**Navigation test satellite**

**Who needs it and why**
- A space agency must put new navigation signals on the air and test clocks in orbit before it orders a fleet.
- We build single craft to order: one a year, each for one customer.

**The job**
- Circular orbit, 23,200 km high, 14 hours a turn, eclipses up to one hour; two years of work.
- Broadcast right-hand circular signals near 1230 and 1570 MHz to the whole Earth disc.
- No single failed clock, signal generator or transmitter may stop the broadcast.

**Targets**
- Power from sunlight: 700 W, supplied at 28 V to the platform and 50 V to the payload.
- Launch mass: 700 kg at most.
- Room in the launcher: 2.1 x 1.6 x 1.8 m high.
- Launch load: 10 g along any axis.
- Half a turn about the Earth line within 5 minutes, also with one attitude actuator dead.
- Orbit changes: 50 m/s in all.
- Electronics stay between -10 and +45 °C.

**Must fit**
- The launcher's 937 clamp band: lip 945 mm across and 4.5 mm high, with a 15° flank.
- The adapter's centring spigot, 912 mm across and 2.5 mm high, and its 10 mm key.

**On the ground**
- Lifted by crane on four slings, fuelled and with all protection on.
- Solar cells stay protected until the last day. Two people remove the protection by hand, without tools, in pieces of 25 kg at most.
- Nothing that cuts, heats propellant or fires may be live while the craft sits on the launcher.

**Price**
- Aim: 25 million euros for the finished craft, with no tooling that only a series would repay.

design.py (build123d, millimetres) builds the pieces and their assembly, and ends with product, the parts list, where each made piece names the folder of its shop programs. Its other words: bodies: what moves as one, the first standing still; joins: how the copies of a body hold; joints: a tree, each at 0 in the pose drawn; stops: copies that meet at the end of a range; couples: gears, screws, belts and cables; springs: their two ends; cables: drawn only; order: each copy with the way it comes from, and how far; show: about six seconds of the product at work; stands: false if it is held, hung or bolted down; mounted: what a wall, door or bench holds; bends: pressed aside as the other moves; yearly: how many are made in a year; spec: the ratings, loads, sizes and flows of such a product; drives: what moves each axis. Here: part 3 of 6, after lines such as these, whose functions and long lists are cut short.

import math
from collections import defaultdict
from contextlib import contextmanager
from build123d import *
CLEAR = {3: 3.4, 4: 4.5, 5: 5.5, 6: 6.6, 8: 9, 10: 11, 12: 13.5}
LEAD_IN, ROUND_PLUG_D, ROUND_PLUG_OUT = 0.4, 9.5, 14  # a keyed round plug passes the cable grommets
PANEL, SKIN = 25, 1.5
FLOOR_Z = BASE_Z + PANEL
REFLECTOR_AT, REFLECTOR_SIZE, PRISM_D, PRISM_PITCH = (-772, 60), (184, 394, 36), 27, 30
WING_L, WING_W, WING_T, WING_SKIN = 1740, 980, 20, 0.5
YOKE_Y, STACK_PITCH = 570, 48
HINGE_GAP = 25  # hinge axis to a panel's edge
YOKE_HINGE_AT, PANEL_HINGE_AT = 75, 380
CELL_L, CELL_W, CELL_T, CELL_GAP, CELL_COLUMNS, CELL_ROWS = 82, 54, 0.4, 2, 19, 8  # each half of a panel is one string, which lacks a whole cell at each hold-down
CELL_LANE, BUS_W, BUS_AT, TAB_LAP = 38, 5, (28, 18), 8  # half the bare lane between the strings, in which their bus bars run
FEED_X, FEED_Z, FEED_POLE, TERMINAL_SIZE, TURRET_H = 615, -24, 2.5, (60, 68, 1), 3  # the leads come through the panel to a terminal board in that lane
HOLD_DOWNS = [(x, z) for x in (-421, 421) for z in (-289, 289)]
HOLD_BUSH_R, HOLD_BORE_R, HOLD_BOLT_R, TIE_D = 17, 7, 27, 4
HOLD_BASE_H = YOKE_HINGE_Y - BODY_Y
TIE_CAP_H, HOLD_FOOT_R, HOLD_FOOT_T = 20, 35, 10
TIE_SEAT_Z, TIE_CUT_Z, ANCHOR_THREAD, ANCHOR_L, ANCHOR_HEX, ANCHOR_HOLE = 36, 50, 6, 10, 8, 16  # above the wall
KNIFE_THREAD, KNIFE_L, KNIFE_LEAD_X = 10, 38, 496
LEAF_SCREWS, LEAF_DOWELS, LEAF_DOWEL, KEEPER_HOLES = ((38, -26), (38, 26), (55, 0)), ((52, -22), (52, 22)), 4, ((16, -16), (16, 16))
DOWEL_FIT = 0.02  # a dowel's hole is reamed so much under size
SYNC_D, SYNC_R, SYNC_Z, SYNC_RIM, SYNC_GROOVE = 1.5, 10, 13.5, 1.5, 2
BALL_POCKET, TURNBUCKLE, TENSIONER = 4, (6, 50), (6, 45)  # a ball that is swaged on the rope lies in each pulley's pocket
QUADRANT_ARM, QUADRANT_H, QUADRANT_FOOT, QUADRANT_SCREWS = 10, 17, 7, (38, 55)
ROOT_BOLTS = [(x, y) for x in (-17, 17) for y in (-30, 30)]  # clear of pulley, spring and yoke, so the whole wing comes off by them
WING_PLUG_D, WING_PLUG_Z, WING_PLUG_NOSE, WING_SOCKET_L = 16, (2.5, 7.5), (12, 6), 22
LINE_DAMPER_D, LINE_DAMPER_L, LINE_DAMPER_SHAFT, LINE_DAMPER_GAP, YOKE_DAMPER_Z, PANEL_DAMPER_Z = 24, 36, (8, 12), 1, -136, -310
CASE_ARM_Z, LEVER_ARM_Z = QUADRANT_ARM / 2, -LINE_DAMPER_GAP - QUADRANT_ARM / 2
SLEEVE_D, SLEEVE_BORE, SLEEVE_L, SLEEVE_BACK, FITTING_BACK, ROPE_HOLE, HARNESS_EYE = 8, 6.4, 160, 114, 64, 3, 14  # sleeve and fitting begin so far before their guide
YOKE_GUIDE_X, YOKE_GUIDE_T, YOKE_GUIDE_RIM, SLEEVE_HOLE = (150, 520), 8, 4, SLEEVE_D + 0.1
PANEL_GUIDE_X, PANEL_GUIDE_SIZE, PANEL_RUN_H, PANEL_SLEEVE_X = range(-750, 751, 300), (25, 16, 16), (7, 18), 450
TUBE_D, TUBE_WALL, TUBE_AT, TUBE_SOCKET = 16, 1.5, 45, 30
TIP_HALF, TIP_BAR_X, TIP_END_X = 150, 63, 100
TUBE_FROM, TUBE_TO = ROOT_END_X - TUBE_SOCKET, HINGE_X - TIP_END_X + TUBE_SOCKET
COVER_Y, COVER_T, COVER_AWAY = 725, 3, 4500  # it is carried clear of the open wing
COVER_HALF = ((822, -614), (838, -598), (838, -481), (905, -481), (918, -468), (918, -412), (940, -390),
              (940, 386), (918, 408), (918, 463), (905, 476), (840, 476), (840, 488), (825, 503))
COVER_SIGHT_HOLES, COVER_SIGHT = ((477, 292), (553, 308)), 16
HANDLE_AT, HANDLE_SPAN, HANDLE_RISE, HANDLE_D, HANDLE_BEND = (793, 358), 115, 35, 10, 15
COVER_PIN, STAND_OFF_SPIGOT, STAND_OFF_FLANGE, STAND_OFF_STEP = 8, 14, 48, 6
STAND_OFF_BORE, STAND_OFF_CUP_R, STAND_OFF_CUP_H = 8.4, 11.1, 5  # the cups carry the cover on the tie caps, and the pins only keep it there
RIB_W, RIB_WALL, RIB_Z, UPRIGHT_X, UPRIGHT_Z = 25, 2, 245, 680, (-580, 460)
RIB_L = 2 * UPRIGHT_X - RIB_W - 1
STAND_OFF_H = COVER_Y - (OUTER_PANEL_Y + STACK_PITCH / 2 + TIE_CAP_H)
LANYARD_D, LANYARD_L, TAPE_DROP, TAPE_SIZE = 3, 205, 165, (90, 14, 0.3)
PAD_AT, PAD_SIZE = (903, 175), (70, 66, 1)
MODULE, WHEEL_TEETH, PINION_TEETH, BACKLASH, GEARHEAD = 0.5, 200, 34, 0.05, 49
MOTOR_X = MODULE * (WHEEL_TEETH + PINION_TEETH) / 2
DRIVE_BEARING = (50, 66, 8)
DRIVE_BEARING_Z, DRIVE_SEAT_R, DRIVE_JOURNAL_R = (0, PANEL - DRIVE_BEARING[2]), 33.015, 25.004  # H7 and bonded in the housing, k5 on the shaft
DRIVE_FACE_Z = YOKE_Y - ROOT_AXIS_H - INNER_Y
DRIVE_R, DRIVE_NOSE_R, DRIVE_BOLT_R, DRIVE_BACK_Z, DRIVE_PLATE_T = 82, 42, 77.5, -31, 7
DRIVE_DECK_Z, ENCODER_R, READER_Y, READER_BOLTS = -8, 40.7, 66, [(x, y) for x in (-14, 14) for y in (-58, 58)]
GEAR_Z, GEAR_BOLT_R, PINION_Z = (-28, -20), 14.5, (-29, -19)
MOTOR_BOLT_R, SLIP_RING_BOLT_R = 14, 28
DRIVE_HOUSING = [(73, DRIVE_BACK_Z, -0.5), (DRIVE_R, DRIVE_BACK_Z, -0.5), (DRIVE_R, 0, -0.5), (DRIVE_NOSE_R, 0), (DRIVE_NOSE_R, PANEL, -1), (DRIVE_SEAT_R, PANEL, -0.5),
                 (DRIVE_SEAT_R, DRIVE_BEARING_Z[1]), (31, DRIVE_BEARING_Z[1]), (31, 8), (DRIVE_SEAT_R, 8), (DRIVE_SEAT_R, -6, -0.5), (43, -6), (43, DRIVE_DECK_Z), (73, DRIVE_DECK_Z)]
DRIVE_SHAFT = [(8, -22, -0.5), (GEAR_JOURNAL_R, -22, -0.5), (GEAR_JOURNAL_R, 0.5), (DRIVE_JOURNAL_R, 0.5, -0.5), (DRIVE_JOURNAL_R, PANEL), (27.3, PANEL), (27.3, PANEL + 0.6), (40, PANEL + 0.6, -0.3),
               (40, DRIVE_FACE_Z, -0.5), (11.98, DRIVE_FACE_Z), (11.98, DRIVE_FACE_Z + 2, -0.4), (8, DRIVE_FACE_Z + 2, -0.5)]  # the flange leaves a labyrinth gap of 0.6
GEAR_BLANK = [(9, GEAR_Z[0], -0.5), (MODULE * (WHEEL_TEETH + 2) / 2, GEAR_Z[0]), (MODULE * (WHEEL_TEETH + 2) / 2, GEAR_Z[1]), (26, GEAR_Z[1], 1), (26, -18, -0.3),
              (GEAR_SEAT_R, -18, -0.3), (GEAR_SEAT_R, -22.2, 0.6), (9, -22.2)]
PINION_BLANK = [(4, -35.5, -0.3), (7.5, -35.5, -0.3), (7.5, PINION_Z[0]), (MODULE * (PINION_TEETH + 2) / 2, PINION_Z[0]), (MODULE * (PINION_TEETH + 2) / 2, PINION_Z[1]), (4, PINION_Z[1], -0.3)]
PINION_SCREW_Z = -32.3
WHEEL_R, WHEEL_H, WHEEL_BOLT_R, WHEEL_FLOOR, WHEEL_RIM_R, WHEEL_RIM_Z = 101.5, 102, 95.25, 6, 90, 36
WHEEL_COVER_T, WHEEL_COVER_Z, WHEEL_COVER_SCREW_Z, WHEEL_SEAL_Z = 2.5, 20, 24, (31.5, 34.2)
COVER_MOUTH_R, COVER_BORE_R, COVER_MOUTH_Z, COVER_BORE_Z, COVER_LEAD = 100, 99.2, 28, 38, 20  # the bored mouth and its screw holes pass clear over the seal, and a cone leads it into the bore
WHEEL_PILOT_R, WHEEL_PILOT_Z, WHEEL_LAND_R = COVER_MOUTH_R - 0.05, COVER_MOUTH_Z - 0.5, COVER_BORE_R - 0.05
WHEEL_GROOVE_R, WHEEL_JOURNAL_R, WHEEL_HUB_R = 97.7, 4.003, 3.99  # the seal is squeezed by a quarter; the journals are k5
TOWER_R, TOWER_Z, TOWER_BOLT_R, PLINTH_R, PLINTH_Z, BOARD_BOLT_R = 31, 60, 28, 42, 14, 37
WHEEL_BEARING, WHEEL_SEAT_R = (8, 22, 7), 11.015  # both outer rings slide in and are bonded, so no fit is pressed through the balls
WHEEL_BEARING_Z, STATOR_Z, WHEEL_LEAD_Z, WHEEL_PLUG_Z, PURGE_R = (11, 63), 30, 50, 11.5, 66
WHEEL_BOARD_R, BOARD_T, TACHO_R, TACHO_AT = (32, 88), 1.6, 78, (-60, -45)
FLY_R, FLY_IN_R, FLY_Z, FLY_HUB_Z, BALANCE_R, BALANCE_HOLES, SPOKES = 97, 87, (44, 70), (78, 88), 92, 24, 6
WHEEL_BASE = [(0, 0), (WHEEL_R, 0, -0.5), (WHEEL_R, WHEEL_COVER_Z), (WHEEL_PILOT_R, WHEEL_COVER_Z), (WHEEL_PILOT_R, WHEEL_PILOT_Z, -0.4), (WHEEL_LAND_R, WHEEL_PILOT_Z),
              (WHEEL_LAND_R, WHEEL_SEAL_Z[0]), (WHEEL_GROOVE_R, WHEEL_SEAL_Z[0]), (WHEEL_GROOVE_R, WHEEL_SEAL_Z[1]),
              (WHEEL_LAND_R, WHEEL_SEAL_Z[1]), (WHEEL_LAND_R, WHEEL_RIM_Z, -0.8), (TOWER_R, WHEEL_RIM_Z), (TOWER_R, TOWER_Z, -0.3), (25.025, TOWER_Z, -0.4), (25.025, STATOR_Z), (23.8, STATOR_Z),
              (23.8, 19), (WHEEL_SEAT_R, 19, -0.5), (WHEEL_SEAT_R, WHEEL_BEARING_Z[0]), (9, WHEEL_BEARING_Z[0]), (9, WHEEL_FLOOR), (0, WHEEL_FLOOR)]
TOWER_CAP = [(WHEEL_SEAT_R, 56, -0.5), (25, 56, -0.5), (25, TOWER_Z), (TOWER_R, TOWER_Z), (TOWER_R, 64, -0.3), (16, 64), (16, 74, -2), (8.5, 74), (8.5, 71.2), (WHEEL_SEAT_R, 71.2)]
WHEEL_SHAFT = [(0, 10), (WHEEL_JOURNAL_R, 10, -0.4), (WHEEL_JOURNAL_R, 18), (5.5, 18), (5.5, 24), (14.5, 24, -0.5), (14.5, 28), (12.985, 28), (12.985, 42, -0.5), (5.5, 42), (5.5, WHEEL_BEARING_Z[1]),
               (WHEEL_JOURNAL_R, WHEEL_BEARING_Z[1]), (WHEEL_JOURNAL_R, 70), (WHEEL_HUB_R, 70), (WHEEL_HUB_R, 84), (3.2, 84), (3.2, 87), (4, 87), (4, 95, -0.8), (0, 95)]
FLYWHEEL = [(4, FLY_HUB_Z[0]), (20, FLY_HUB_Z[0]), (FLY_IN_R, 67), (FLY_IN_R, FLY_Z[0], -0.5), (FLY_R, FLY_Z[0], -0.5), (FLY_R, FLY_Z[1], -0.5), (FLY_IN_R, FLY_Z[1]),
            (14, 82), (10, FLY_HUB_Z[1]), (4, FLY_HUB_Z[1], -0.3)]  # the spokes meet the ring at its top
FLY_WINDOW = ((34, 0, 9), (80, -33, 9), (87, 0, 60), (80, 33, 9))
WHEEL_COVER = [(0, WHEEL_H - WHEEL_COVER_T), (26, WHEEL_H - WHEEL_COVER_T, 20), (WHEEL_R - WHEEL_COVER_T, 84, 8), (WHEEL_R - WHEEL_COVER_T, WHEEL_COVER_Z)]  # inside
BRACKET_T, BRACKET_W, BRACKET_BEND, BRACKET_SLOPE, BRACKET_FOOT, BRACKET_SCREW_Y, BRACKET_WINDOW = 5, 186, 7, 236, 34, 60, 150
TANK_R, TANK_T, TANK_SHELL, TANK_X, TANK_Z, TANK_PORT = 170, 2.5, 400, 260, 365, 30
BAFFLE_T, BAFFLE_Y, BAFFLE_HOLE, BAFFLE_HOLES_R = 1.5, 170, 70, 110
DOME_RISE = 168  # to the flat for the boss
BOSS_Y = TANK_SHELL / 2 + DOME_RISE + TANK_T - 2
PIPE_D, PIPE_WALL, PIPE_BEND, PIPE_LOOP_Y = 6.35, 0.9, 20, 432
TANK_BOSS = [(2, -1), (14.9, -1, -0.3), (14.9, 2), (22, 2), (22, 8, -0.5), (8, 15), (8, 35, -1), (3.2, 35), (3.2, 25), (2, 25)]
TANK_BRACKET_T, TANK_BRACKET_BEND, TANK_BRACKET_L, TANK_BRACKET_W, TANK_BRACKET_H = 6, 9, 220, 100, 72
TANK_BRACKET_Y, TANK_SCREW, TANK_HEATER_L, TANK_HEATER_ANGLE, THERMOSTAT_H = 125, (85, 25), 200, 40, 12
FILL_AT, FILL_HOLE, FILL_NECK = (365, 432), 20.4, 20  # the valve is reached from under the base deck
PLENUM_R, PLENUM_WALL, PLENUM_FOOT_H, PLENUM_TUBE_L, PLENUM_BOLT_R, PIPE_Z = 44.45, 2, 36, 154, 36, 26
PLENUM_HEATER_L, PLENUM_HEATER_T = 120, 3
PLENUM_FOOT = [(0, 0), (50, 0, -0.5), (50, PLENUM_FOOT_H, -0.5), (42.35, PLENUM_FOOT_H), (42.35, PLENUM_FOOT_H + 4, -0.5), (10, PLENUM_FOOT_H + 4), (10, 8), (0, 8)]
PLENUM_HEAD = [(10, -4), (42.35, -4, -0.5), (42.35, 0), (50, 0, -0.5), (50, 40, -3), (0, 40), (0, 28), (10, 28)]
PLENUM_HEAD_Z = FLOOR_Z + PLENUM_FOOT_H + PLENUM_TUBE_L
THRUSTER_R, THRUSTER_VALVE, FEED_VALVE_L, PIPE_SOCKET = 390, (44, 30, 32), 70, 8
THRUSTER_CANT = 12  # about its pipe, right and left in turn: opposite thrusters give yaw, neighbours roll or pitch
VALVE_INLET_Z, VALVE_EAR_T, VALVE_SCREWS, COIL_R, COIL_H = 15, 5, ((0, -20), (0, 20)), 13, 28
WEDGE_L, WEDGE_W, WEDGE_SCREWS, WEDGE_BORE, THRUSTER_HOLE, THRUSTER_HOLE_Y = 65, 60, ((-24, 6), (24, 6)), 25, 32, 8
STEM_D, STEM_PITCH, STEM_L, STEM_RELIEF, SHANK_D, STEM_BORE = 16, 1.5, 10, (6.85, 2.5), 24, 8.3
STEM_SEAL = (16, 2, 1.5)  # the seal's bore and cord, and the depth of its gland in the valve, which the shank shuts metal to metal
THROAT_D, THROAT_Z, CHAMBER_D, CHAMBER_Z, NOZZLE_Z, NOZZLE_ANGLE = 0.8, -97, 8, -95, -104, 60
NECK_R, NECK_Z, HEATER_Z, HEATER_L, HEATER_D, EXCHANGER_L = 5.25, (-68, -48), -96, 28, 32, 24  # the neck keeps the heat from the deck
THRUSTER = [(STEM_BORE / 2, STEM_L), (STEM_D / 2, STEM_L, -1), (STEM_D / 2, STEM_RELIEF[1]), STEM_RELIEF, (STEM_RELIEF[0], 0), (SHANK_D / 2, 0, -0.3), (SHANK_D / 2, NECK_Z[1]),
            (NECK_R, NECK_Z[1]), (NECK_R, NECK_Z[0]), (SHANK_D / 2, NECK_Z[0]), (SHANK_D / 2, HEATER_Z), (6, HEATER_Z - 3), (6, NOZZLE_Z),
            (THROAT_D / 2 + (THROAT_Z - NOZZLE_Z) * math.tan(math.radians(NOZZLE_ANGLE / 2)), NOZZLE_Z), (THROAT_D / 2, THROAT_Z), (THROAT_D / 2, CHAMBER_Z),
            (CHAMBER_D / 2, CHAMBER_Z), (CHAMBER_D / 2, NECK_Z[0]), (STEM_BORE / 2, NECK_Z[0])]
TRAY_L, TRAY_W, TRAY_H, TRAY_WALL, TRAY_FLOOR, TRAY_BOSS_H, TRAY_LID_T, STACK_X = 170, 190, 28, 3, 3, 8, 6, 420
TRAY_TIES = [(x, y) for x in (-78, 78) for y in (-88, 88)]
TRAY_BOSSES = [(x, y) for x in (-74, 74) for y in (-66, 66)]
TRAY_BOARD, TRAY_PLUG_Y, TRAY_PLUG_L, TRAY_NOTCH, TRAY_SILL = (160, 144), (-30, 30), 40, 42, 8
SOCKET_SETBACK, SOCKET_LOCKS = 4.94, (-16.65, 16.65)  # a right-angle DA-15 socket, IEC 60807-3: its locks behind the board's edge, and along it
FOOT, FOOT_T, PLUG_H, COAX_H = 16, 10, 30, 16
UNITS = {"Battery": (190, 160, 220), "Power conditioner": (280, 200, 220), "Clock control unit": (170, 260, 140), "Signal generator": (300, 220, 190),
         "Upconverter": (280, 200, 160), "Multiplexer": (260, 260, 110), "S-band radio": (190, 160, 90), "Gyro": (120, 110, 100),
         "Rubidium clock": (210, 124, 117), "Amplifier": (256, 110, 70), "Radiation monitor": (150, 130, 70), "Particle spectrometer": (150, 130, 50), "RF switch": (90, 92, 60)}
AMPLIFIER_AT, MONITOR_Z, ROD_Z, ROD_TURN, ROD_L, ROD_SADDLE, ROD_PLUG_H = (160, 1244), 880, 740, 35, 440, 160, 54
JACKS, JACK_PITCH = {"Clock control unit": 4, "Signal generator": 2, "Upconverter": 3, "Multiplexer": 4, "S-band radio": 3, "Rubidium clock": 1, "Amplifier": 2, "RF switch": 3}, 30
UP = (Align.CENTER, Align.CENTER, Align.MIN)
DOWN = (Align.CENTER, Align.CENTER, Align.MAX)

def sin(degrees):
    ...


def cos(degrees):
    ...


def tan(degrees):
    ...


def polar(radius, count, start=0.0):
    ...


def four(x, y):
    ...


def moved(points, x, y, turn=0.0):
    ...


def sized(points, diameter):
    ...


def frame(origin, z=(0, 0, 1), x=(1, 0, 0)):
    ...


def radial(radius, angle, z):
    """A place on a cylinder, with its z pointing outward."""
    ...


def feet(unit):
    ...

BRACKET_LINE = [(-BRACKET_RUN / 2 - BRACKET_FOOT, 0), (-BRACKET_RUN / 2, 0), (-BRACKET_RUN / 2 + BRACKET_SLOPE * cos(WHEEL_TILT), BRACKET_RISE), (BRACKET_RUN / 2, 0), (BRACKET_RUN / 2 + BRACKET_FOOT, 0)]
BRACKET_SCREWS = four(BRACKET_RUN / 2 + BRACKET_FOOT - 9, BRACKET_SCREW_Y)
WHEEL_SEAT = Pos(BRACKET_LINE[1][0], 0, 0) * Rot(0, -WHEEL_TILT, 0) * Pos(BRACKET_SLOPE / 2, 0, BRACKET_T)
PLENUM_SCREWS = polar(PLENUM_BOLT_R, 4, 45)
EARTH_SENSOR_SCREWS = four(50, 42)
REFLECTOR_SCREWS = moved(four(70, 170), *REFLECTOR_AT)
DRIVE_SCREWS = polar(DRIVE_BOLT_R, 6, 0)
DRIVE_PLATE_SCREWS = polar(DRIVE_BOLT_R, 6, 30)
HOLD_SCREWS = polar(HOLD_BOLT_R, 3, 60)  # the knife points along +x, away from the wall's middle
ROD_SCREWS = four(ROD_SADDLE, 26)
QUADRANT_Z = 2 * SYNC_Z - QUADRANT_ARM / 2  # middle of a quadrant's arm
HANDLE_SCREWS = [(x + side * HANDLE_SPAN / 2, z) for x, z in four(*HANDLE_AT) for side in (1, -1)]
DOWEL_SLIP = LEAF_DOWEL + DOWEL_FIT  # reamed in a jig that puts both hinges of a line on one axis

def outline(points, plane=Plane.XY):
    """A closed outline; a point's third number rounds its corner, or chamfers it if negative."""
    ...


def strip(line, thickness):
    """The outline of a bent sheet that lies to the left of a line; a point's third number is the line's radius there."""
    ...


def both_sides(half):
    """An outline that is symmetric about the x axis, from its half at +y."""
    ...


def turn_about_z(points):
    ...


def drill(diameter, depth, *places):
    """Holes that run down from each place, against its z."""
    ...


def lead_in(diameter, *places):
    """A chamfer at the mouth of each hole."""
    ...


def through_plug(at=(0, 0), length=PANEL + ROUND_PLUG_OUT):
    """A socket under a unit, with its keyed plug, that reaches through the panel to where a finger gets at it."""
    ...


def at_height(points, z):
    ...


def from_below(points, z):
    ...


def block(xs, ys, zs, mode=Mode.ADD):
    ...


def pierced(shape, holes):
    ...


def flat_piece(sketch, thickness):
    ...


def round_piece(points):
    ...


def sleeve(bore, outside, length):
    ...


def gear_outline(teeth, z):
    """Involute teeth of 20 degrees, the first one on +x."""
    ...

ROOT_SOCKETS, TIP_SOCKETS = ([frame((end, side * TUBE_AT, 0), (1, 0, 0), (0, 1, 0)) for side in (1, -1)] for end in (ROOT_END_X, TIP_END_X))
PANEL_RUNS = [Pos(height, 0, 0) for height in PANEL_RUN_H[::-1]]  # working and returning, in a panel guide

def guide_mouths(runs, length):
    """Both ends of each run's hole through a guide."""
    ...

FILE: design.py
def panel_guide(bore):
    """A block on the inner panel's back, at x = 0, with a hole for each run."""
    height, width, length = PANEL_GUIDE_SIZE
    with BuildPart() as guide:
        block((0, height), (-width / 2, width / 2), (0, length))
        drill(bore, length, *[run * Pos(0, 0, length) for run in PANEL_RUNS])
        lead_in(bore, *guide_mouths(PANEL_RUNS, length))
    return guide.part


def make_panel_sleeve_guide():
    return panel_guide(SLEEVE_HOLE)


def make_panel_rope_guide():
    return panel_guide(ROPE_HOLE)


def make_rope_sleeve():
    return sleeve(SLEEVE_BORE, SLEEVE_D, SLEEVE_L)


def make_turnbuckle():
    return sleeve(SYNC_D + 0.1, *TURNBUCKLE)


def make_rope_tensioner():
    return sleeve(SYNC_D + 0.1, *TENSIONER)


def make_wing_plug():
    (low, high), (across, long) = WING_PLUG_Z, WING_PLUG_NOSE
    with BuildPart() as connector:
        turn_about_z([(0, low - long), (across / 2 - 0.1, low - long, -1), (across / 2 - 0.1, low), (WING_PLUG_D / 2 - 0.05, low), (WING_PLUG_D / 2 - 0.05, high, -0.3), (0, high)])
        block((across / 2 - 1.1, across), (-across, across), (low - long, low), Mode.SUBTRACT)  # key
    return connector.part


def make_wing_socket():
    across, long = WING_PLUG_NOSE
    with BuildPart() as connector:
        turn_about_z([(0, -WING_SOCKET_L), (WING_PLUG_D / 2 - 0.05, -WING_SOCKET_L, -0.5), (WING_PLUG_D / 2 - 0.05, 0), (across / 2, 0, -0.5), (across / 2, -long), (0, -long)])
        block((across / 2 - 1, across / 2), (-3, 3), (-long, -1))  # key
    return connector.part


TIP_DOWELS = [(x, side * YOKE_HINGE_AT + y) for side in (1, -1) for x, y in LEAF_DOWELS]
TIP_SCREWS = [(x, side * YOKE_HINGE_AT + y) for side in (1, -1) for x, y in LEAF_SCREWS] + [(x, z) for x in QUADRANT_SCREWS for z in (QUADRANT_Z, YOKE_DAMPER_Z - CASE_ARM_Z)]


def make_yoke_tip():
    with BuildPart() as tip:
        extrude(outline(both_sides([(HINGE_GAP, TIP_HALF, 3), (TIP_BAR_X, TIP_HALF, 10), (TIP_BAR_X, TUBE_AT + 10, 6), (TIP_END_X, TUBE_AT + 10), (TIP_END_X, TUBE_AT - 10), (TIP_BAR_X, TUBE_AT - 10, 6)])), WING_T / 2, both=True)
        drill(CLEAR[4], WING_T, *at_height(TIP_SCREWS, WING_T / 2))
        drill(DOWEL_SLIP, WING_T, *at_height(TIP_DOWELS, WING_T / 2))
        drill(TUBE_D + 0.1, TUBE_SOCKET, *TIP_SOCKETS)
    return tip.part


def make_yoke_tube():
    return sleeve(TUBE_D - 2 * TUBE_WALL, TUBE_D, TUBE_TO - TUBE_FROM)


def cone(z):
    return [(HOLD_BORE_R, z - 3), (10, z - 3), (HOLD_BUSH_R, z + 4)]


def cup(z):
    return [(HOLD_BUSH_R, z + 2), (15, z + 2), (9, z - 4), (HOLD_BORE_R, z - 4)]


HOLD_BASE = [(0, 0), (HOLD_FOOT_R, 0, -0.5), (HOLD_FOOT_R, HOLD_FOOT_T, -0.5), (21, HOLD_FOOT_T), (HOLD_BUSH_R, TIE_SEAT_Z), *cup(HOLD_BASE_H), (HOLD_BORE_R, TIE_SEAT_Z),
             (ANCHOR_THREAD / 2, TIE_SEAT_Z), (ANCHOR_THREAD / 2, TIE_SEAT_Z - ANCHOR_HOLE), (0, TIE_SEAT_Z - ANCHOR_HOLE)]
KNIFE_SEAT = radial(HOLD_BUSH_R, 0, TIE_CUT_Z)
HOLD_FLANGE_Z = STACK_PITCH / 2 + WING_T / 2
HOLD_BUSH = [*cone(0), (HOLD_BUSH_R, HOLD_FLANGE_Z), (24, HOLD_FLANGE_Z), (24, HOLD_FLANGE_Z + 2), (HOLD_BUSH_R, HOLD_FLANGE_Z + 2), *cup(STACK_PITCH)]
TIE_CAP = [(2.5, -3), *cone(0)[1:], (HOLD_BUSH_R, 7), (11, 13), (11, TIE_CAP_H, -0.5), (COVER_PIN / 2, TIE_CAP_H, -0.5), (COVER_PIN / 2, 4.5), (2.5, 4.5)]
BALL_GROOVE_R, BALL_GROOVE_Z, CAP_KEY_HOLES = 5, (9.5, 13.5), [radial(11, turn, 16.5) for turn in (0, 180)]
STAND_OFF = [(STAND_OFF_BORE / 2, STAND_OFF_STEP), (5, STAND_OFF_STEP), (5, 0), (STAND_OFF_CUP_R, 0), (STAND_OFF_CUP_R, -STAND_OFF_CUP_H, -1.5), (14, -STAND_OFF_CUP_H, -0.5),
             (14, STAND_OFF_H - 3), (STAND_OFF_FLANGE / 2, STAND_OFF_H - 3, -0.5), (STAND_OFF_FLANGE / 2, STAND_OFF_H), (STAND_OFF_SPIGOT / 2 - 0.1, STAND_OFF_H),
             (STAND_OFF_SPIGOT / 2 - 0.1, STAND_OFF_H + COVER_T, -0.4), (STAND_OFF_BORE / 2, STAND_OFF_H + COVER_T, -0.4)]


def make_hold_down_base():
    with BuildPart() as base:
        turn_about_z(HOLD_BASE)
        drill(5, HOLD_FOOT_T, *at_height(HOLD_SCREWS, HOLD_FOOT_T))
        drill(KNIFE_THREAD, HOLD_BUSH_R, KNIFE_SEAT)
    return base.part


def make_hold_down_bush():
    return round_piece(HOLD_BUSH)


def make_tie_cap():
    """The nut that tensions a tie; the balls of the cover's pin lock in its groove."""
    with BuildPart() as cap:
        turn_about_z(TIE_CAP)
        with Locations((0, 0, BALL_GROOVE_Z[0])):
            Cylinder(BALL_GROOVE_R, BALL_GROOVE_Z[1] - BALL_GROOVE_Z[0], align=UP, mode=Mode.SUBTRACT)
        drill(3, 4, *CAP_KEY_HOLES)  # for a pin spanner
    return cap.part


def make_solar_cells():
    """Each string winds from row to row, and bus bars bring both its ends to the terminal board; the links between the cells are left off"""
    columns = [(k - (CELL_COLUMNS - 1) / 2) * (CELL_L + CELL_GAP) for k in range(CELL_COLUMNS)]
    rows = [CELL_LANE + CELL_W / 2 + k * (CELL_W + CELL_GAP) for k in range(CELL_ROWS)]
    cells = [(x, side * z) for x in columns for z in rows for side in (1, -1) if all(math.dist((x, side * z), hold) > HOLD_BUSH_R for hold in HOLD_DOWNS)]
    board, last, edge = FEED_X + TERMINAL_SIZE[0] / 2, columns[-1], columns[-1] + CELL_L / 2
    bars = ([(board, BUS_AT[0]), (last, BUS_AT[0]), (last, CELL_LANE)], [(board, BUS_AT[1]), (edge + 2 * BUS_W, BUS_AT[1]), (edge + 2 * BUS_W, rows[-1]), (edge, rows[-1])])
    with BuildPart() as array:
        with BuildSketch():
            with Locations(*cells):
                Rectangle(CELL_L, CELL_W)
        extrude(amount=CELL_T)
        for bar in bars:
            for side in (1, -1):
                extrude(outline([(x, side * z) for x, z, *_ in strip(bar, BUS_W)]), CELL_T, dir=(0, 0, 1))
    return array.part


def make_cell_terminal():
    """The two leads are soldered in its turrets from the front; each string has a blocking diode on it. It comes with its four tabs welded to the bus bars."""
    poles = [(0, FEED_Z + side * FEED_POLE) for side in (1, -1)]
    with BuildPart() as board:
        Box(*TERMINAL_SIZE, align=UP)
        with Locations(*[((TERMINAL_SIZE[0] + TAB_LAP) / 2, side * z, CELL_T) for z in BUS_AT for side in (1, -1)]):
            Box(TAB_LAP, BUS_W, TERMINAL_SIZE[2] - CELL_T, align=UP)
        with Locations(*poles):
            Cylinder(2, TURRET_H, align=UP)
        with Locations((12, 10), (12, 24)):
            Box(8, 6, 3, align=UP)
        drill(2.1, TURRET_H, *at_height(poles, TURRET_H))
    return board.part


# ================================================================ Ground cover

COVER_HOLES = (sized(HOLD_DOWNS, STAND_OFF_SPIGOT + 2) + sized([p for x, z in COVER_SIGHT_HOLES for p in four(x, z)], COVER_SIGHT) + sized(HANDLE_SCREWS, CLEAR[5]))


def make_ground_cover():
    return flat_piece(pierced(outline([(x, z, 6) for x, z in COVER_HALF] + [(-x, z, 6) for x, z in COVER_HALF[::-1]]), COVER_HOLES), COVER_T)


def box_section(length):
    with BuildPart() as tube:
        with BuildSketch():
            Rectangle(RIB_W, RIB_W)
            Rectangle(RIB_W - 2 * RIB_WALL, RIB_W - 2 * RIB_WALL, mode=Mode.SUBTRACT)
        extrude(amount=length)
    return tube.part


def make_cover_rib():
    return box_section(RIB_L)


def make_cover_upright():
    return box_section(UPRIGHT_Z[1] - UPRIGHT_Z[0])


def make_cover_handle():
    half = HANDLE_SPAN / 2
    with BuildPart() as handle:
        with BuildLine(Plane.XZ) as path:
            FilletPolyline((-half, 0), (-half, HANDLE_RISE), (half, HANDLE_RISE), (half, 0), radius=HANDLE_BEND)
        with BuildSketch():
            with Locations((-half, 0)):
                Circle(HANDLE_D / 2)
        sweep(path=path.line)
        drill(5, 12, *from_below([(-half, 0), (half, 0)], 0))
    return handle.part


def make_cover_stand_off():
    return round_piece(STAND_OFF)


def make_cover_pin():
    """A ball lock pin; its spring ring keeps it in the stand-off until a hand pulls it out."""
    ring = STAND_OFF_STEP - STAND_OFF_H - COVER_T
    return round_piece([(0, -33), (3.98, -33, -1), (3.98, ring - 2), (4.7, ring - 0.9), (4.7, ring - 0.5), (3.98, ring), (3.98, 0), (14, 0), (14, 6, -1.5), (7, 8), (7, 14), (11, 16), (11, 22, -1.5), (0, 22)])


def make_lanyard_tape():
    length, _, thickness = TAPE_SIZE
    with BuildPart() as tape:
        line = [(-length / 2, 0), (-8, 0), (-2, LANYARD_D + 0.4), (2, LANYARD_D + 0.4), (8, 0), (length / 2, 0)]
        extrude(outline(strip(line, thickness), Plane.XZ), TAPE_SIZE[1] / 2, both=True)
    return tape.part


def make_cover_pad():
    with BuildPart() as pad:
        Box(*PAD_SIZE, align=UP)
    return pad.part


# ================================================================ Wing drive

GEAR_SCREWS, GEAR_DOWEL = polar(GEAR_BOLT_R, 4, 45), (GEAR_BOLT_R, 0)
MOTOR_SCREWS, SLIP_RING_SCREWS = moved(polar(MOTOR_BOLT_R, 4, 45), MOTOR_X, 0), polar(SLIP_RING_BOLT_R, 3, 60)
READER_LEADS = [radial(DRIVE_R, turn, DRIVE_DECK_Z - 5) for turn in (90, 270)]
DRIVE_PLATE_Z = DRIVE_BACK_Z - DRIVE_PLATE_T
DRIVE_LIP_Z = DRIVE_PLATE_T + 2.5  # the lip centres the plate on the housing, and so sets the gears' distance
DRIVE_PLATE = [(22, 0), (DRIVE_R + 3, 0), (DRIVE_R + 3, DRIVE_LIP_Z, -0.5), (DRIVE_R + 0.03, DRIVE_LIP_Z), (DRIVE_R + 0.03, DRIVE_PLATE_T), (22, DRIVE_PLATE_T, -0.5)]
BEARING_SPACER = [(25.1, 0), (27.3, 0), (27.3, DRIVE_BEARING_Z[1] - DRIVE_BEARING[2]), (25.1, DRIVE_BEARING_Z[1] - DRIVE_BEARING[2])]


def make_drive_housing():
    with BuildPart() as housing:
        turn_about_z(DRIVE_HOUSING)
        drill(5, 13, *at_height(DRIVE_SCREWS, 0))
        drill(4, 11, *from_below(DRIVE_PLATE_SCREWS, DRIVE_BACK_Z))
        drill(3, -DRIVE_DECK_Z, *at_height(READER_BOLTS, 0))
        drill(7, 11, *READER_LEADS)  # ways for the readers' leads, which also vent it
    return housing.part

def make_drive_shaft():
    with BuildPart() as shaft:
        turn_about_z(DRIVE_SHAFT)
        drill(5, DRIVE_FACE_Z - PANEL, *at_height(ROOT_BOLTS, DRIVE_FACE_Z))
        drill(4, 10, *from_below(GEAR_SCREWS, -22))
        drill(3 - DOWEL_FIT, 7, *from_below([GEAR_DOWEL], -22))
    return shaft.part


def make_bearing_spacer():
    """The gear wheel's screws clamp through it; it is lapped to the housing's shoulder, less the bearings' preload."""
    return round_piece(BEARING_SPACER)


def make_gear_wheel():
    with BuildPart() as wheel:
        extrude(gear_outline(WHEEL_TEETH, GEAR_Z[0]), 12, dir=(0, 0, 1))
        revolve(outline([(r + (r > 50), z, *c) for r, z, *c in GEAR_BLANK], Plane.XZ), Axis.Z, mode=Mode.INTERSECT)
        drill(CLEAR[4], 8, *from_below(GEAR_SCREWS, GEAR_Z[0]))
        drill(3, 8, *from_below([GEAR_DOWEL], GEAR_Z[0]))
    return wheel.part


def make_pinion():
    with BuildPart() as pinion:
        extrude(gear_outline(PINION_TEETH, PINION_BLANK[0][1]), 20, dir=(0, 0, 1))
        revolve(outline([(r + (r > 8), z, *c) for r, z, *c in PINION_BLANK], Plane.XZ), Axis.Z, mode=Mode.INTERSECT)
        drill(3, 5, radial(7.5, 0, PINION_SCREW_Z))
    return pinion.part


def make_drive_back_plate():
    with BuildPart() as plate:
        turn_about_z(DRIVE_PLATE)
        drill(22, DRIVE_PLATE_T, Pos(MOTOR_X, 0, DRIVE_PLATE_T))  # pilot of the gearhead
        for size, depth, points in ((CLEAR[4], DRIVE_PLATE_T, DRIVE_PLATE_SCREWS), (CLEAR[3], DRIVE_PLATE_T, MOTOR_SCREWS), (3, DRIVE_PLATE_T, SLIP_RING_SCREWS)):
            drill(size, depth, *at_height(points, DRIVE_PLATE_T))
    return plate.part


def make_stepper_case():
    with BuildPart() as case:  # NEMA 17, 42 square, behind a planetary head 36 across
        turn_about_z([(4.1, 2), (10.98, 2, -0.3), (10.98, 0), (18, 0, -0.5), (18, -38), (0, -38), (0, -6), (4.1, -6)])
        extrude(outline([(x, y, -4) for x, y in ((-21, -21), (21, -21), (21, 21), (-21, 21))], Plane.XY.offset(-38)), 34, dir=(0, 0, -1))
        block((-8, 8), (-6, 6), (-82, -72))  # keyed plug
        drill(3, 8, *at_height(polar(MOTOR_BOLT_R, 4, 45), 0))
    return case.part


def make_stepper_shaft():
    with BuildPart() as shaft:
        turn_about_z([(0, -6), (3.99, -6), (3.99, 19, -0.5), (0, 19)])
        block((3.5, 5), (-4, 4), (3, 19), Mode.SUBTRACT)
    return shaft.part


def bearing_ring(size, outer):
    """One ring of a ball bearing (bore, outside, width); the outer one takes in the balls and shields."""
    bore, outside, width = size
    land = bore / 2 + 0.16 * (outside - bore)
    if outer:
        return round_piece([(land + 0.3, 0), (outside / 2, 0, -0.3), (outside / 2, width, -0.3), (land + 0.3, width)])
    return round_piece([(bore / 2, 0, -0.3), (land, 0), (land, width), (bore / 2, width, -0.3)])


def make_drive_bearing_outer_ring():
    return bearing_ring(DRIVE_BEARING, True)


def make_drive_bearing_inner_ring():
    return bearing_ring(DRIVE_BEARING, False)


def make_encoder_ring():
    return round_piece([(20, 0, -0.3), (27.5, 0, -0.3), (27.5, DRIVE_DECK_Z), (ENCODER_R, DRIVE_DECK_Z), (ENCODER_R, -18), (20, -18, -0.3)])


def make_encoder_reader():
    with BuildPart() as reader:
        extrude(outline([(x, y, 1.5) for x, y in ((-17.5, ENCODER_R + 0.2), (17.5, ENCODER_R + 0.2), (17.5, READER_Y), (-17.5, READER_Y))]), 10, dir=(0, 0, -1))
        drill(CLEAR[3], 10, *at_height([p for p in READER_BOLTS if p[1] > 0], 0))
        drill(5.8, 3.2, *from_below([p for p in READER_BOLTS if p[1] > 0], -10))
    return reader.part


def make_slip_ring_stator():
    with BuildPart() as stator:
        turn_about_z([(12.1, 0), (33, 0), (33, -4), (23, -4), (23, -70, -2), (0, -70), (0, -62), (12.1, -62)])
        block((-8, 8), (-6, 6), (-80, -70))  # keyed plug
        drill(CLEAR[3], 4, *at_height(SLIP_RING_SCREWS, 0))
    return stator.part


def make_slip_ring_rotor():
    with BuildPart() as rotor:
        turn_about_z([(6, 13), (8.95, 13, -0.5), (8.95, 10), (10.6, 10), (10.6, 5), (20, 5), (20, 1), (12, 1), (12, -62), (0, -62), (0, 0), (6, 0)])
        with Locations(*[(0, 0, -6 - 4.5 * k) for k in range(12)]):  # the twelve gaps between the tracks
            add(sleeve(22, 26, 1), mode=Mode.SUBTRACT)
        drill(3.1, 4, Pos(*GEAR_DOWEL, 5))  # the gear wheel's dowel drives it
    return rotor.part


# ================================================================ Reaction wheel

WHEEL_SCREWS, TOWER_SCREWS, BOARD_SCREWS, PURGE_PLUGS = polar(WHEEL_BOLT_R, 6), polar(TOWER_BOLT_R, 3), polar(BOARD_BOLT_R, 4, 45), polar(PURGE_R, 2)
WHEEL_COVER_TURNS = (45, 135, 225, 315)
WHEEL_PLUG, WHEEL_LEAD = radial(WHEEL_R, 90, WHEEL_PLUG_Z), radial(TOWER_R, 180, WHEEL_LEAD_Z)


def make_wheel_base():
    with BuildPart() as base:
        turn_about_z(WHEEL_BASE)
        revolve(outline([(TOWER_R, WHEEL_RIM_Z), (TOWER_R, PLINTH_Z), (PLINTH_R, PLINTH_Z), (PLINTH_R, WHEEL_FLOOR), (WHEEL_RIM_R, WHEEL_FLOOR), (WHEEL_RIM_R, WHEEL_RIM_Z)], Plane.XZ), Axis.Z, mode=Mode.SUBTRACT)
        drill(4, 11, *from_below(WHEEL_SCREWS, 0))
        drill(6, WHEEL_FLOOR, *from_below(PURGE_PLUGS, 0))
        drill(3, 9, *at_height(TOWER_SCREWS, TOWER_Z))
        drill(3, 8, *at_height(BOARD_SCREWS, PLINTH_Z))
        drill(3, 7, *[radial(WHEEL_PILOT_R, turn, WHEEL_COVER_SCREW_Z) for turn in WHEEL_COVER_TURNS])
        drill(10, 13, WHEEL_PLUG)
        drill(6, 8, WHEEL_LEAD)
    return base.part


def make_tower_cap():
    with BuildPart() as cap:
        turn_about_z(TOWER_CAP)
        drill(CLEAR[3], 4, *at_height(TOWER_SCREWS, TOWER_Z + 4))
    return cap.part


def make_wheel_shaft():
    return round_piece(WHEEL_SHAFT)


def fly_windows():
    with BuildSketch() as windows:
        with PolarLocations(0, SPOKES):
            add(outline(FLY_WINDOW))
    return windows.sketch


def make_flywheel():
    with BuildPart() as wheel:
        turn_about_z(FLYWHEEL)
        extrude(fly_windows(), FLY_HUB_Z[1], dir=(0, 0, 1), mode=Mode.SUBTRACT)
        drill(3, 7, *at_height(polar(BALANCE_R, BALANCE_HOLES), FLY_Z[1]))
    return wheel.part


SPUN_COVER = strip(WHEEL_COVER, WHEEL_COVER_T)
COVER_BORE = [(WHEEL_R - WHEEL_COVER_T, COVER_BORE_Z), (COVER_BORE_R, COVER_BORE_Z), (COVER_BORE_R, COVER_MOUTH_Z + (COVER_MOUTH_R - COVER_BORE_R) / tan(COVER_LEAD)),
              (COVER_MOUTH_R, COVER_MOUTH_Z), (COVER_MOUTH_R, WHEEL_COVER_Z, -0.3)]
BORED_COVER = [*WHEEL_COVER[:-1], *COVER_BORE, *SPUN_COVER[len(WHEEL_COVER):]]


def make_wheel_cover():
    with BuildPart() as cover:
        turn_about_z(BORED_COVER)
        drill(CLEAR[3], 4, *[radial(WHEEL_R + 1, turn, WHEEL_COVER_SCREW_Z) for turn in WHEEL_COVER_TURNS])
    return cover.part


BRACKET_SHAPE = [BRACKET_LINE[0], *[(*p, BRACKET_BEND + more) for p, more in zip(BRACKET_LINE[1:4], (BRACKET_T, 0, BRACKET_T))], BRACKET_LINE[4]]


def make_wheel_bracket():
    with BuildPart() as bracket:
        extrude(outline(strip(BRACKET_SHAPE, BRACKET_T), Plane.XZ), BRACKET_W / 2, both=True)
        drill(5, BRACKET_T, *at_height(BRACKET_SCREWS, BRACKET_T))
        drill(CLEAR[4], BRACKET_T, *[WHEEL_SEAT * Pos(x, y) for x, y in WHEEL_SCREWS])
        drill(BRACKET_WINDOW, BRACKET_T, WHEEL_SEAT)
    return bracket.part


def make_wheel_board():
    with BuildPart() as board:
        Cylinder(WHEEL_BOARD_R[1], BOARD_T, align=UP)
        drill(2 * WHEEL_BOARD_R[0], BOARD_T, Pos(0, 0, BOARD_T))
        drill(3.2, BOARD_T, *at_height(BOARD_SCREWS, BOARD_T))
    return board.part


def make_wheel_stator():
    with BuildPart() as stator:  # laminations 50 x 8 with 18 coils, and the Hall board on top
        turn_about_z([(17.5, 0), (18.8, 0), (18.8, -4, -1), (23.4, -4, -1), (23.4, 0), (25, 0), (25, 8), (23.4, 8), (23.4, 13.2), (18.8, 13.2), (18.8, 8), (17.5, 8)])
        with PolarLocations(17.5, 18):
            Box(2.4, 1.2, 8, align=UP, mode=Mode.SUBTRACT)
    return stator.part


def make_wheel_rotor():
    with BuildPart() as rotor:
        turn_about_z([(13, -2), (16.9, -2), (16.9, 10), (13, 10)])
        with PolarLocations(16.9, 20):
            Box(4, 0.5, 30, mode=Mode.SUBTRACT)  # between the magnets
    return rotor.part


def make_wheel_bearing_outer_ring():
    return round_piece([(6.35, 0), (11, 0, -0.3), (11, 7, -0.3), (6.35, 7)])


def make_wheel_bearing_inner_ring():
    return sleeve(8, 12.5, 7)


def make_wave_washer():
    with BuildPart() as washer:  # drawn at its working height of 1.2; free 2.06
        rims = [Edge.make_spline([(r * cos(a), r * sin(a), 0.45 + 0.45 * cos(3 * a)) for a in range(0, 360, 10)], periodic=True) for r in (8.9, 10.8)]
        extrude(Face.make_surface_from_curves(*rims), amount=0.3, dir=(0, 0, 1))
    return washer.part


def make_hub_spacer():
    return sleeve(8.2, 12, FLY_HUB_Z[0] - WHEEL_BEARING_Z[1] - WHEEL_BEARING[2])


def make_wheel_seal():
    with BuildPart() as seal:
        Torus(WHEEL_GROOVE_R + 0.8, 1)
    return seal.part


def make_tacho_sensor():
    with BuildPart() as sensor:  # looks up at the spokes
        Box(8, 12, 38, align=UP)
        block((-3.5, 3.5), (-3.5, 3.5), (38, 47))
    return sensor.part


def make_wheel_connector():
    with BuildPart() as connector:
        turn_about_z([(0, -11), (5, -11), (5, 0), (7, 0), (7, 6), (8, 6), (8, 20, -1), (5, 22), (5, 34, -1), (0, 34)])
    return connector.part


# ================================================================ Propulsion

def make_tank_dome():
    with BuildPart() as dome:
        for radius, height, mode in ((TANK_R + TANK_T, DOME_RISE + TANK_T, Mode.ADD), (TANK_R, DOME_RISE, Mode.SUBTRACT)):
            with BuildSketch(Plane.XZ):
                Circle(radius)
                Rectangle(radius, height, align=(Align.MIN, Align.MIN), mode=Mode.INTERSECT)
            revolve(axis=Axis.Z, mode=mode)
        drill(TANK_PORT, 4 * TANK_T, Pos(0, 0, DOME_RISE + TANK_T))
    return dome.part


def make_tank_shell():
    return sleeve(2 * TANK_R, 2 * (TANK_R + TANK_T), TANK_SHELL)


def make_tank_baffle():
    with BuildPart() as baffle:
        Cylinder(TANK_R, BAFFLE_T, align=UP)
        drill(BAFFLE_HOLE, BAFFLE_T, *at_height([(0, 0), *polar(BAFFLE_HOLES_R, 6)], BAFFLE_T))
    return baffle.part


def make_tank_boss():
    return round_piece(TANK_BOSS)


TANK_BRACKET_LINE = [(-TANK_BRACKET_W / 2, TANK_BRACKET_H), *[(side * TANK_BRACKET_W / 2, 0, TANK_BRACKET_BEND + TANK_BRACKET_T) for side in (-1, 1)], (TANK_BRACKET_W / 2, TANK_BRACKET_H)]


def make_tank_bracket():
    """A saddle: both flanges are welded to the shell, the outer one over a baffle."""
    with BuildPart() as bracket:
        extrude(outline(strip(TANK_BRACKET_LINE, TANK_BRACKET_T), Plane.YZ), TANK_BRACKET_L / 2, both=True)
        drill(2 * (TANK_R + TANK_T), TANK_BRACKET_W, frame((0, TANK_BRACKET_W / 2, TANK_Z - FLOOR_Z), (0, 1, 0)))
        drill(6, TANK_BRACKET_T, *at_height(four(*TANK_SCREW), TANK_BRACKET_T))
    return bracket.part


def make_tank_heater():
    shell, half = TANK_R + TANK_T, TANK_HEATER_L / 2
    with BuildPart() as heater:
        film = outline([(shell, -half), (shell + 0.5, -half), (shell + 0.5, half), (shell, half)], Plane.XZ.rotated((0, 0, -TANK_HEATER_ANGLE / 2)))
        revolve(film, Axis.Z, TANK_HEATER_ANGLE)
        block((shell + 0.1, shell + THERMOSTAT_H), (-8, 8), (-15, 15))  # thermostat, with its keyed socket
    return heater.part


def clamp_band(bore, outside, length):
    """A heater that a screw across its slit, at +y, draws tight."""
    with BuildPart() as band:
        add(sleeve(bore, outside, length))
        block((-4, 4), (outside / 2 - 1, outside / 2 + 6), (0, length))
        block((-0.5, 0.5), (0, outside / 2 + 1), (0, length), Mode.SUBTRACT)
    return band.part


def make_plenum_heater():
    with BuildPart() as heater:
        add(clamp_band(2 * PLENUM_R, 2 * (PLENUM_R + PLENUM_HEATER_T), PLENUM_HEATER_L))
        for side in (1, -1):  # each element's thermostat, with its keyed socket
            block((side * (PLENUM_R + 1), side * (PLENUM_R + THERMOSTAT_H)), (-8, 8), (PLENUM_HEATER_L / 2 - 15, PLENUM_HEATER_L / 2 + 15))
    return heater.part


PIPE_PORTS = [radial(50, turn, PIPE_Z) for turn in (0, 90, 180, 270)]
FEED_PORTS = [radial(50, turn, TANK_Z - PLENUM_HEAD_Z) for turn in (90, 270)]
TRANSDUCER_PORTS = [radial(50, turn, TANK_Z - PLENUM_HEAD_Z) for turn in (0, 180)]


def make_plenum_foot():
    with BuildPart() as foot:
        turn_about_z(PLENUM_FOOT)
        drill(6.4, 42, *PIPE_PORTS)
        drill(5, 13, *from_below(PLENUM_SCREWS, 0))
    return foot.part


def make_plenum_tube():
    return sleeve(2 * (PLENUM_R - PLENUM_WALL), 2 * PLENUM_R, PLENUM_TUBE_L)


def make_plenum_head():
    with BuildPart() as head:
        turn_about_z(PLENUM_HEAD)
        drill(10, 15, *FEED_PORTS, *TRANSDUCER_PORTS)
        drill(8.5, 42, *FEED_PORTS, *TRANSDUCER_PORTS)
    return head.part


THRUSTER_PIPE = (50 - PIPE_SOCKET, THRUSTER_R - THRUSTER_VALVE[0] + 15 + PIPE_SOCKET)  # from, to
FEED_PIPE = [(TANK_X, -BOSS_Y - 25), (TANK_X, -PIPE_LOOP_Y), (0, -PIPE_LOOP_Y), (0, -50 - FEED_VALVE_L + PIPE_SOCKET)]
FILL_PIPE = [(TANK_X, BOSS_Y + 25, 0), (TANK_X, FILL_AT[1], 0), (*FILL_AT, 0), (*FILL_AT, FLOOR_Z + FILL_NECK - PIPE_SOCKET - TANK_Z)]


def make_thruster_pipe():
    return sleeve(PIPE_D - 2 * PIPE_WALL, PIPE_D, THRUSTER_PIPE[1] - THRUSTER_PIPE[0])


def bent_pipe(way):
    with BuildPart() as pipe:
        with BuildLine() as path:
            FilletPolyline(*way, radius=PIPE_BEND)
        with BuildSketch(Plane(Vector(way[0]), z_dir=Vector(way[1]) - Vector(way[0]))):
            Circle(PIPE_D / 2)
            Circle(PIPE_D / 2 - PIPE_WALL, mode=Mode.SUBTRACT)
        sweep(path=path.line)
    return pipe.part


def make_feed_pipe():
    return bent_pipe(FEED_PIPE)


def make_fill_pipe():
    return bent_pipe(FILL_PIPE)


THRUSTER_KEY_HOLES = [radial(SHANK_D / 2, turn, NECK_Z[1] + 4) for turn in (90, 270)]


def make_thruster():
    with BuildPart() as thruster:
        turn_about_z(THRUSTER)
        drill(3, 4, *THRUSTER_KEY_HOLES)  # for a pin spanner
    return thruster.part


def make_thruster_seal():
    bore, cord, _ = STEM_SEAL
    with BuildPart() as seal:
        Torus((bore + cord) / 2, cord / 2)
    return seal.part


def make_thruster_heater():
    return clamp_band(SHANK_D, HEATER_D, HEATER_L)


def make_heat_exchanger():
    with BuildPart() as plug:
        turn_about_z([(0, 0.6), (3, 0.6), (3, 0), (CHAMBER_D / 2 + 0.04, 0, -0.7), (CHAMBER_D / 2 + 0.04, EXCHANGER_L), (0, EXCHANGER_L)])
        drill(1.5, EXCHANGER_L, *at_height([(0, 0), *polar(2.1, 6)], EXCHANGER_L))
    return plug.part


def valve_seat(hand=1):
    return Pos(0, 0, PIPE_Z) * Rot(hand * THRUSTER_CANT, 0, 0) * Pos(0, 0, -VALVE_INLET_Z)


WEDGE_H = PIPE_Z - VALVE_INLET_Z / cos(THRUSTER_CANT)  # in its middle


def make_thruster_bracket():
    half = WEDGE_W / 2
    with BuildPart() as wedge:
        extrude(outline([(-half, 0), (half, 0), *[(y, WEDGE_H + y * tan(THRUSTER_CANT)) for y in (half, -half)]], Plane.YZ), WEDGE_L / 2, both=True)
        drill(WEDGE_BORE, PIPE_Z, valve_seat())
        drill(4, PIPE_Z, *[valve_seat() * spot for spot in at_height(VALVE_SCREWS, 0)])
        drill(5, PIPE_Z, *from_below(WEDGE_SCREWS, 0))
    return wedge.part


def make_thruster_valve():
    (length, width, height), (bore, cord, gland) = THRUSTER_VALVE, STEM_SEAL
    with BuildPart() as valve:
        block((15 - length, 15), (-width / 2, width / 2), (0, height))
        with BuildSketch():
            SlotCenterPoint((0, 0), VALVE_SCREWS[1], 12)
        extrude(amount=VALVE_EAR_T)
        with Locations((0, 0, height)):
            Cylinder(COIL_R, COIL_H, align=UP)
        drill(CLEAR[4], VALVE_EAR_T, *at_height(VALVE_SCREWS, VALVE_EAR_T))
        for diameter, depth in ((bore + 2 * cord + 0.2, gland), (STEM_D, STEM_L + 2), (3, VALVE_INLET_Z + 2)):
            drill(diameter, depth, *from_below([(0, 0)], 0))
        inlet = frame((15 - length, 0, VALVE_INLET_Z), (-1, 0, 0), (0, 1, 0))
        drill(6.4, PIPE_SOCKET, inlet)
        drill(3, length - 15, inlet)
    return valve.part


def make_feed_valve():
    return round_piece([(2, -11), (5, -11), (5, 0), (9, 0), (9, 12), (15, 12, -1), (15, 52, -1), (7, 52), (7, FEED_VALVE_L), (3.2, FEED_VALVE_L), (3.2, FEED_VALVE_L - PIPE_SOCKET), (2, FEED_VALVE_L - PIPE_SOCKET)])


def make_pressure_transducer():
    return round_piece([(0, -11), (5, -11), (5, 0), (11, 0), (11, 26, -2), (0, 26)])


def make_fill_valve():
    return round_piece([(0, -40), (7, -40, -1), (7, -27), (10.1, -27, -1), (10.1, 0), (19, 0), (19, 3), (6, 3), (6, FILL_NECK), (3.2, FILL_NECK), (3.2, FILL_NECK - PIPE_SOCKET), (0, FILL_NECK - PIPE_SOCKET)])


# ================================================================ Trays, boards and bought units

def tray_pocket():
    x, y = TRAY_L / 2 - TRAY_WALL, TRAY_W / 2 - TRAY_WALL
    return outline(both_sides([(-x, y - 12, 5.5), (12 - x, y - 12, 4), (12 - x, y, 5.5), (x - 12, y, 5.5), (x - 12, y - 12, 4), (x, y - 12, 5.5)]), Plane.XY.offset(TRAY_BOSS_H))


def tray_well():
    """The room under the board, between the ledges that it lies on."""
    x, y = TRAY_L / 2 - TRAY_WALL, TRAY_W / 2 - TRAY_WALL
    return outline(both_sides([(-x, 56, 5.5), (-66, 56, 4), (-66, y - 6, 5.5), (66, y - 6, 5.5), (66, 56, 4), (x, 56, 5.5)]), Plane.XY.offset(TRAY_FLOOR))


def tray_sketch():
    return pierced(outline(both_sides([(-TRAY_L / 2, TRAY_W / 2, 4), (TRAY_L / 2, TRAY_W / 2, 4)])), sized(TRAY_TIES, CLEAR[6]))


def make_tray():
    with BuildPart() as tray:
        extrude(tray_sketch(), TRAY_H, dir=(0, 0, 1))
        extrude(tray_pocket(), TRAY_H, dir=(0, 0, 1), mode=Mode.SUBTRACT)
        extrude(tray_well(), TRAY_H, dir=(0, 0, 1), mode=Mode.SUBTRACT)
        drill(3, TRAY_BOSS_H, *at_height(TRAY_BOSSES, TRAY_BOSS_H))
        for middle in TRAY_PLUG_Y:
            block((-TRAY_L / 2, TRAY_WALL - TRAY_L / 2), (middle - TRAY_NOTCH / 2, middle + TRAY_NOTCH / 2), (TRAY_SILL, TRAY_H), Mode.SUBTRACT)
    return tray.part


def make_tray_lid():
    return flat_piece(tray_sketch(), TRAY_LID_T)


def tray_board():
    with BuildPart() as board:
        Box(*TRAY_BOARD, BOARD_T, align=UP)
        drill(3.2, BOARD_T, *at_height(TRAY_BOSSES + [(SOCKET_SETBACK - TRAY_BOARD[0] / 2, y + lock) for y in TRAY_PLUG_Y for lock in SOCKET_LOCKS], BOARD_T))
    return board.part


def make_power_board():
    return tray_board()


def make_computer_board():
    return tray_board()


def make_drive_board():
    return tray_board()


def make_tray_connector():
    with BuildPart() as connector:  # right-angle DA-15 socket, locked to the board's edge at x = 0, with its plug
        block((-6, 10.5), (-19.6, 19.6), (0, 12.5))
        extrude(outline(both_sides([(-6, 19.6), (-22, 19.6, 2), (-TRAY_PLUG_L, 10, 2)]), Plane.XY.offset(-1)), 14.5, dir=(0, 0, 1))
        with Locations(*[frame((-20, y, 6.25), (-1, 0, 0), (0, 1, 0)) for y in SOCKET_LOCKS]):
            Cylinder(2.4, 18, align=UP)  # jackscrews
    return connector.part


def plug_at(unit, k=0):
    length, width, height = UNITS[unit]
    return (length / 2 - 22, (k - 0.5) * 50, height + PLUG_H)


def coax_at(unit, k=0):
    length, width, height = UNITS[unit]
    return (20 - length / 2, (k - (JACKS[unit] - 1) / 2) * JACK_PITCH, height + COAX_H)


def unit_case(unit, foot_hole=5, seams=0, plugs=1):
    """A milled case on four feet, with the seams of its modules, keyed D-type plugs and SMA sockets on top."""
    length, width, height = UNITS[unit]
    with BuildPart() as case:
        extrude(outline(both_sides([(-length / 2, width / 2, 4), (length / 2, width / 2, 4)])), height, dir=(0, 0, 1))
        with Locations(*feet(unit)):
            Box(FOOT + 2, 16, FOOT_T, align=UP)
        drill(foot_hole, FOOT_T, *at_height(feet(unit), FOOT_T))
        for k in range(seams):
            z = height * (k + 1) / (seams + 1)
            for side in (1, -1):
                block((-length, length), (side * (width / 2 - 1), side * width), (z, z + 1), Mode.SUBTRACT)
        for k in range(plugs):
            with Locations(plug_at(unit, k)):
                Box(16, 40, PLUG_H, align=DOWN)
        for k in range(JACKS.get(unit, 0)):
            with Locations(coax_at(unit, k)):
                Cylinder(4.5, COAX_H, align=DOWN)
    return case.part


def make_battery():
    length, width, height = UNITS["Battery"]
    with BuildPart() as battery:
        add(unit_case("Battery", seams=2))
        with Locations((-20, 0, height)):
            with GridLocations(22, 22, 6, 6):
                Cylinder(9, 4, align=UP)
    return battery.part


def make_power_conditioner():
    with BuildPart() as unit:
        add(unit_case("Power conditioner", seams=5, plugs=3))
        for k in range(3):
            x, y, z = plug_at("Power conditioner", k)
            with Locations((-x, -y, z)):
                Box(16, 40, PLUG_H, align=DOWN)
    return unit.part


def make_clock_control_unit():
    return unit_case("Clock control unit", seams=3)


def make_signal_generator():
    return unit_case("Signal generator", seams=5)


def make_upconverter():
    return unit_case("Upconverter", seams=4)


def make_multiplexer():
    with BuildPart() as unit:
        add(unit_case("Multiplexer", plugs=0))
        with Locations((15, 0, UNITS["Multiplexer"][2])):
            with GridLocations(70, 80, 3, 3):
                Cylinder(30, 12, align=UP)  # filter cavities
    return unit.part


def make_rf_switch():
    """One a band: it puts either chain's amplifier on the multiplexer, and the other on a load. Each half works it by a plug of its own."""
    return unit_case("RF switch", seams=1, plugs=2)


def make_s_band_radio():
    return unit_case("S-band radio", seams=2)


def make_gyro():
    with BuildPart() as unit:
        add(unit_case("Gyro"))
        with Locations((-18, 0, UNITS["Gyro"][2])):
            Cylinder(38, 20, align=UP)
    return unit.part


def make_rubidium_clock():
    return unit_case("Rubidium clock", CLEAR[5], seams=1)


def make_amplifier():
    with BuildPart() as unit:
        add(unit_case("Amplifier", CLEAR[5]))
        with Locations(frame((0, 0, UNITS["Amplifier"][2] - 8), (1, 0, 0), (0, 1, 0))):
            Cylinder(20, 160)  # the tube
    return unit.part


def monitor(unit, apertures):
    with BuildPart() as case:
        add(unit_case(unit, plugs=0))
        with Locations(*at_height(apertures, UNITS[unit][2])):
            Cylinder(18, 14, align=UP)
        drill(24, 10, *at_height(apertures, UNITS[unit][2] + 14))
        through_plug()
    return case.part


def make_radiation_monitor():
    return monitor("Radiation monitor", [(-35, 0), (35, 0)])


def make_particle_spectrometer():
    return monitor("Particle spectrometer", [(0, 0)])


def make_torque_rod():
    with BuildPart() as rod:
        with Locations(frame((0, 0, 24), (1, 0, 0), (0, 1, 0))):
            Cylinder(16, ROD_L)
        for side in (1, -1):
            block((side * ROD_SADDLE - 10, side * ROD_SADDLE + 10), (-34, 34), (0, FOOT_T))
            block((side * ROD_SADDLE - 10, side * ROD_SADDLE + 10), (-19, 19), (0, 43))
        drill(5, FOOT_T, *at_height(ROD_SCREWS, FOOT_T))
        through_plug((0, 0, ROD_PLUG_H), ROUND_PLUG_OUT + 2)
    return rod.part


def make_earth_sensor():
    with BuildPart() as sensor:
        extrude(outline(both_sides([(-65, 57, 12), (65, 57, 12)])), 110, dir=(0, 0, 1))
        turn_about_z([(0, 110), (34, 110), (34, 140), (26, 146), (26, 150), (22, 150), (22, 142), (0, 142)])
        drill(5, 12, *from_below(EARTH_SENSOR_SCREWS, 0))
        through_plug()
    return sensor.part


def make_laser_reflector():
    prisms = [((i - 2.5) * PRISM_PITCH, (j - 6) * PRISM_PITCH) for i in range(6) for j in range(13)][1:-1]
    with BuildPart() as tray:
        Box(*REFLECTOR_SIZE, align=UP)
        drill(PRISM_D, 3, *at_height(prisms, REFLECTOR_SIZE[2]))
        drill(5, 12, *from_below(moved(REFLECTOR_SCREWS, -REFLECTOR_AT[0], -REFLECTOR_AT[1]), 0))
    return tray.part
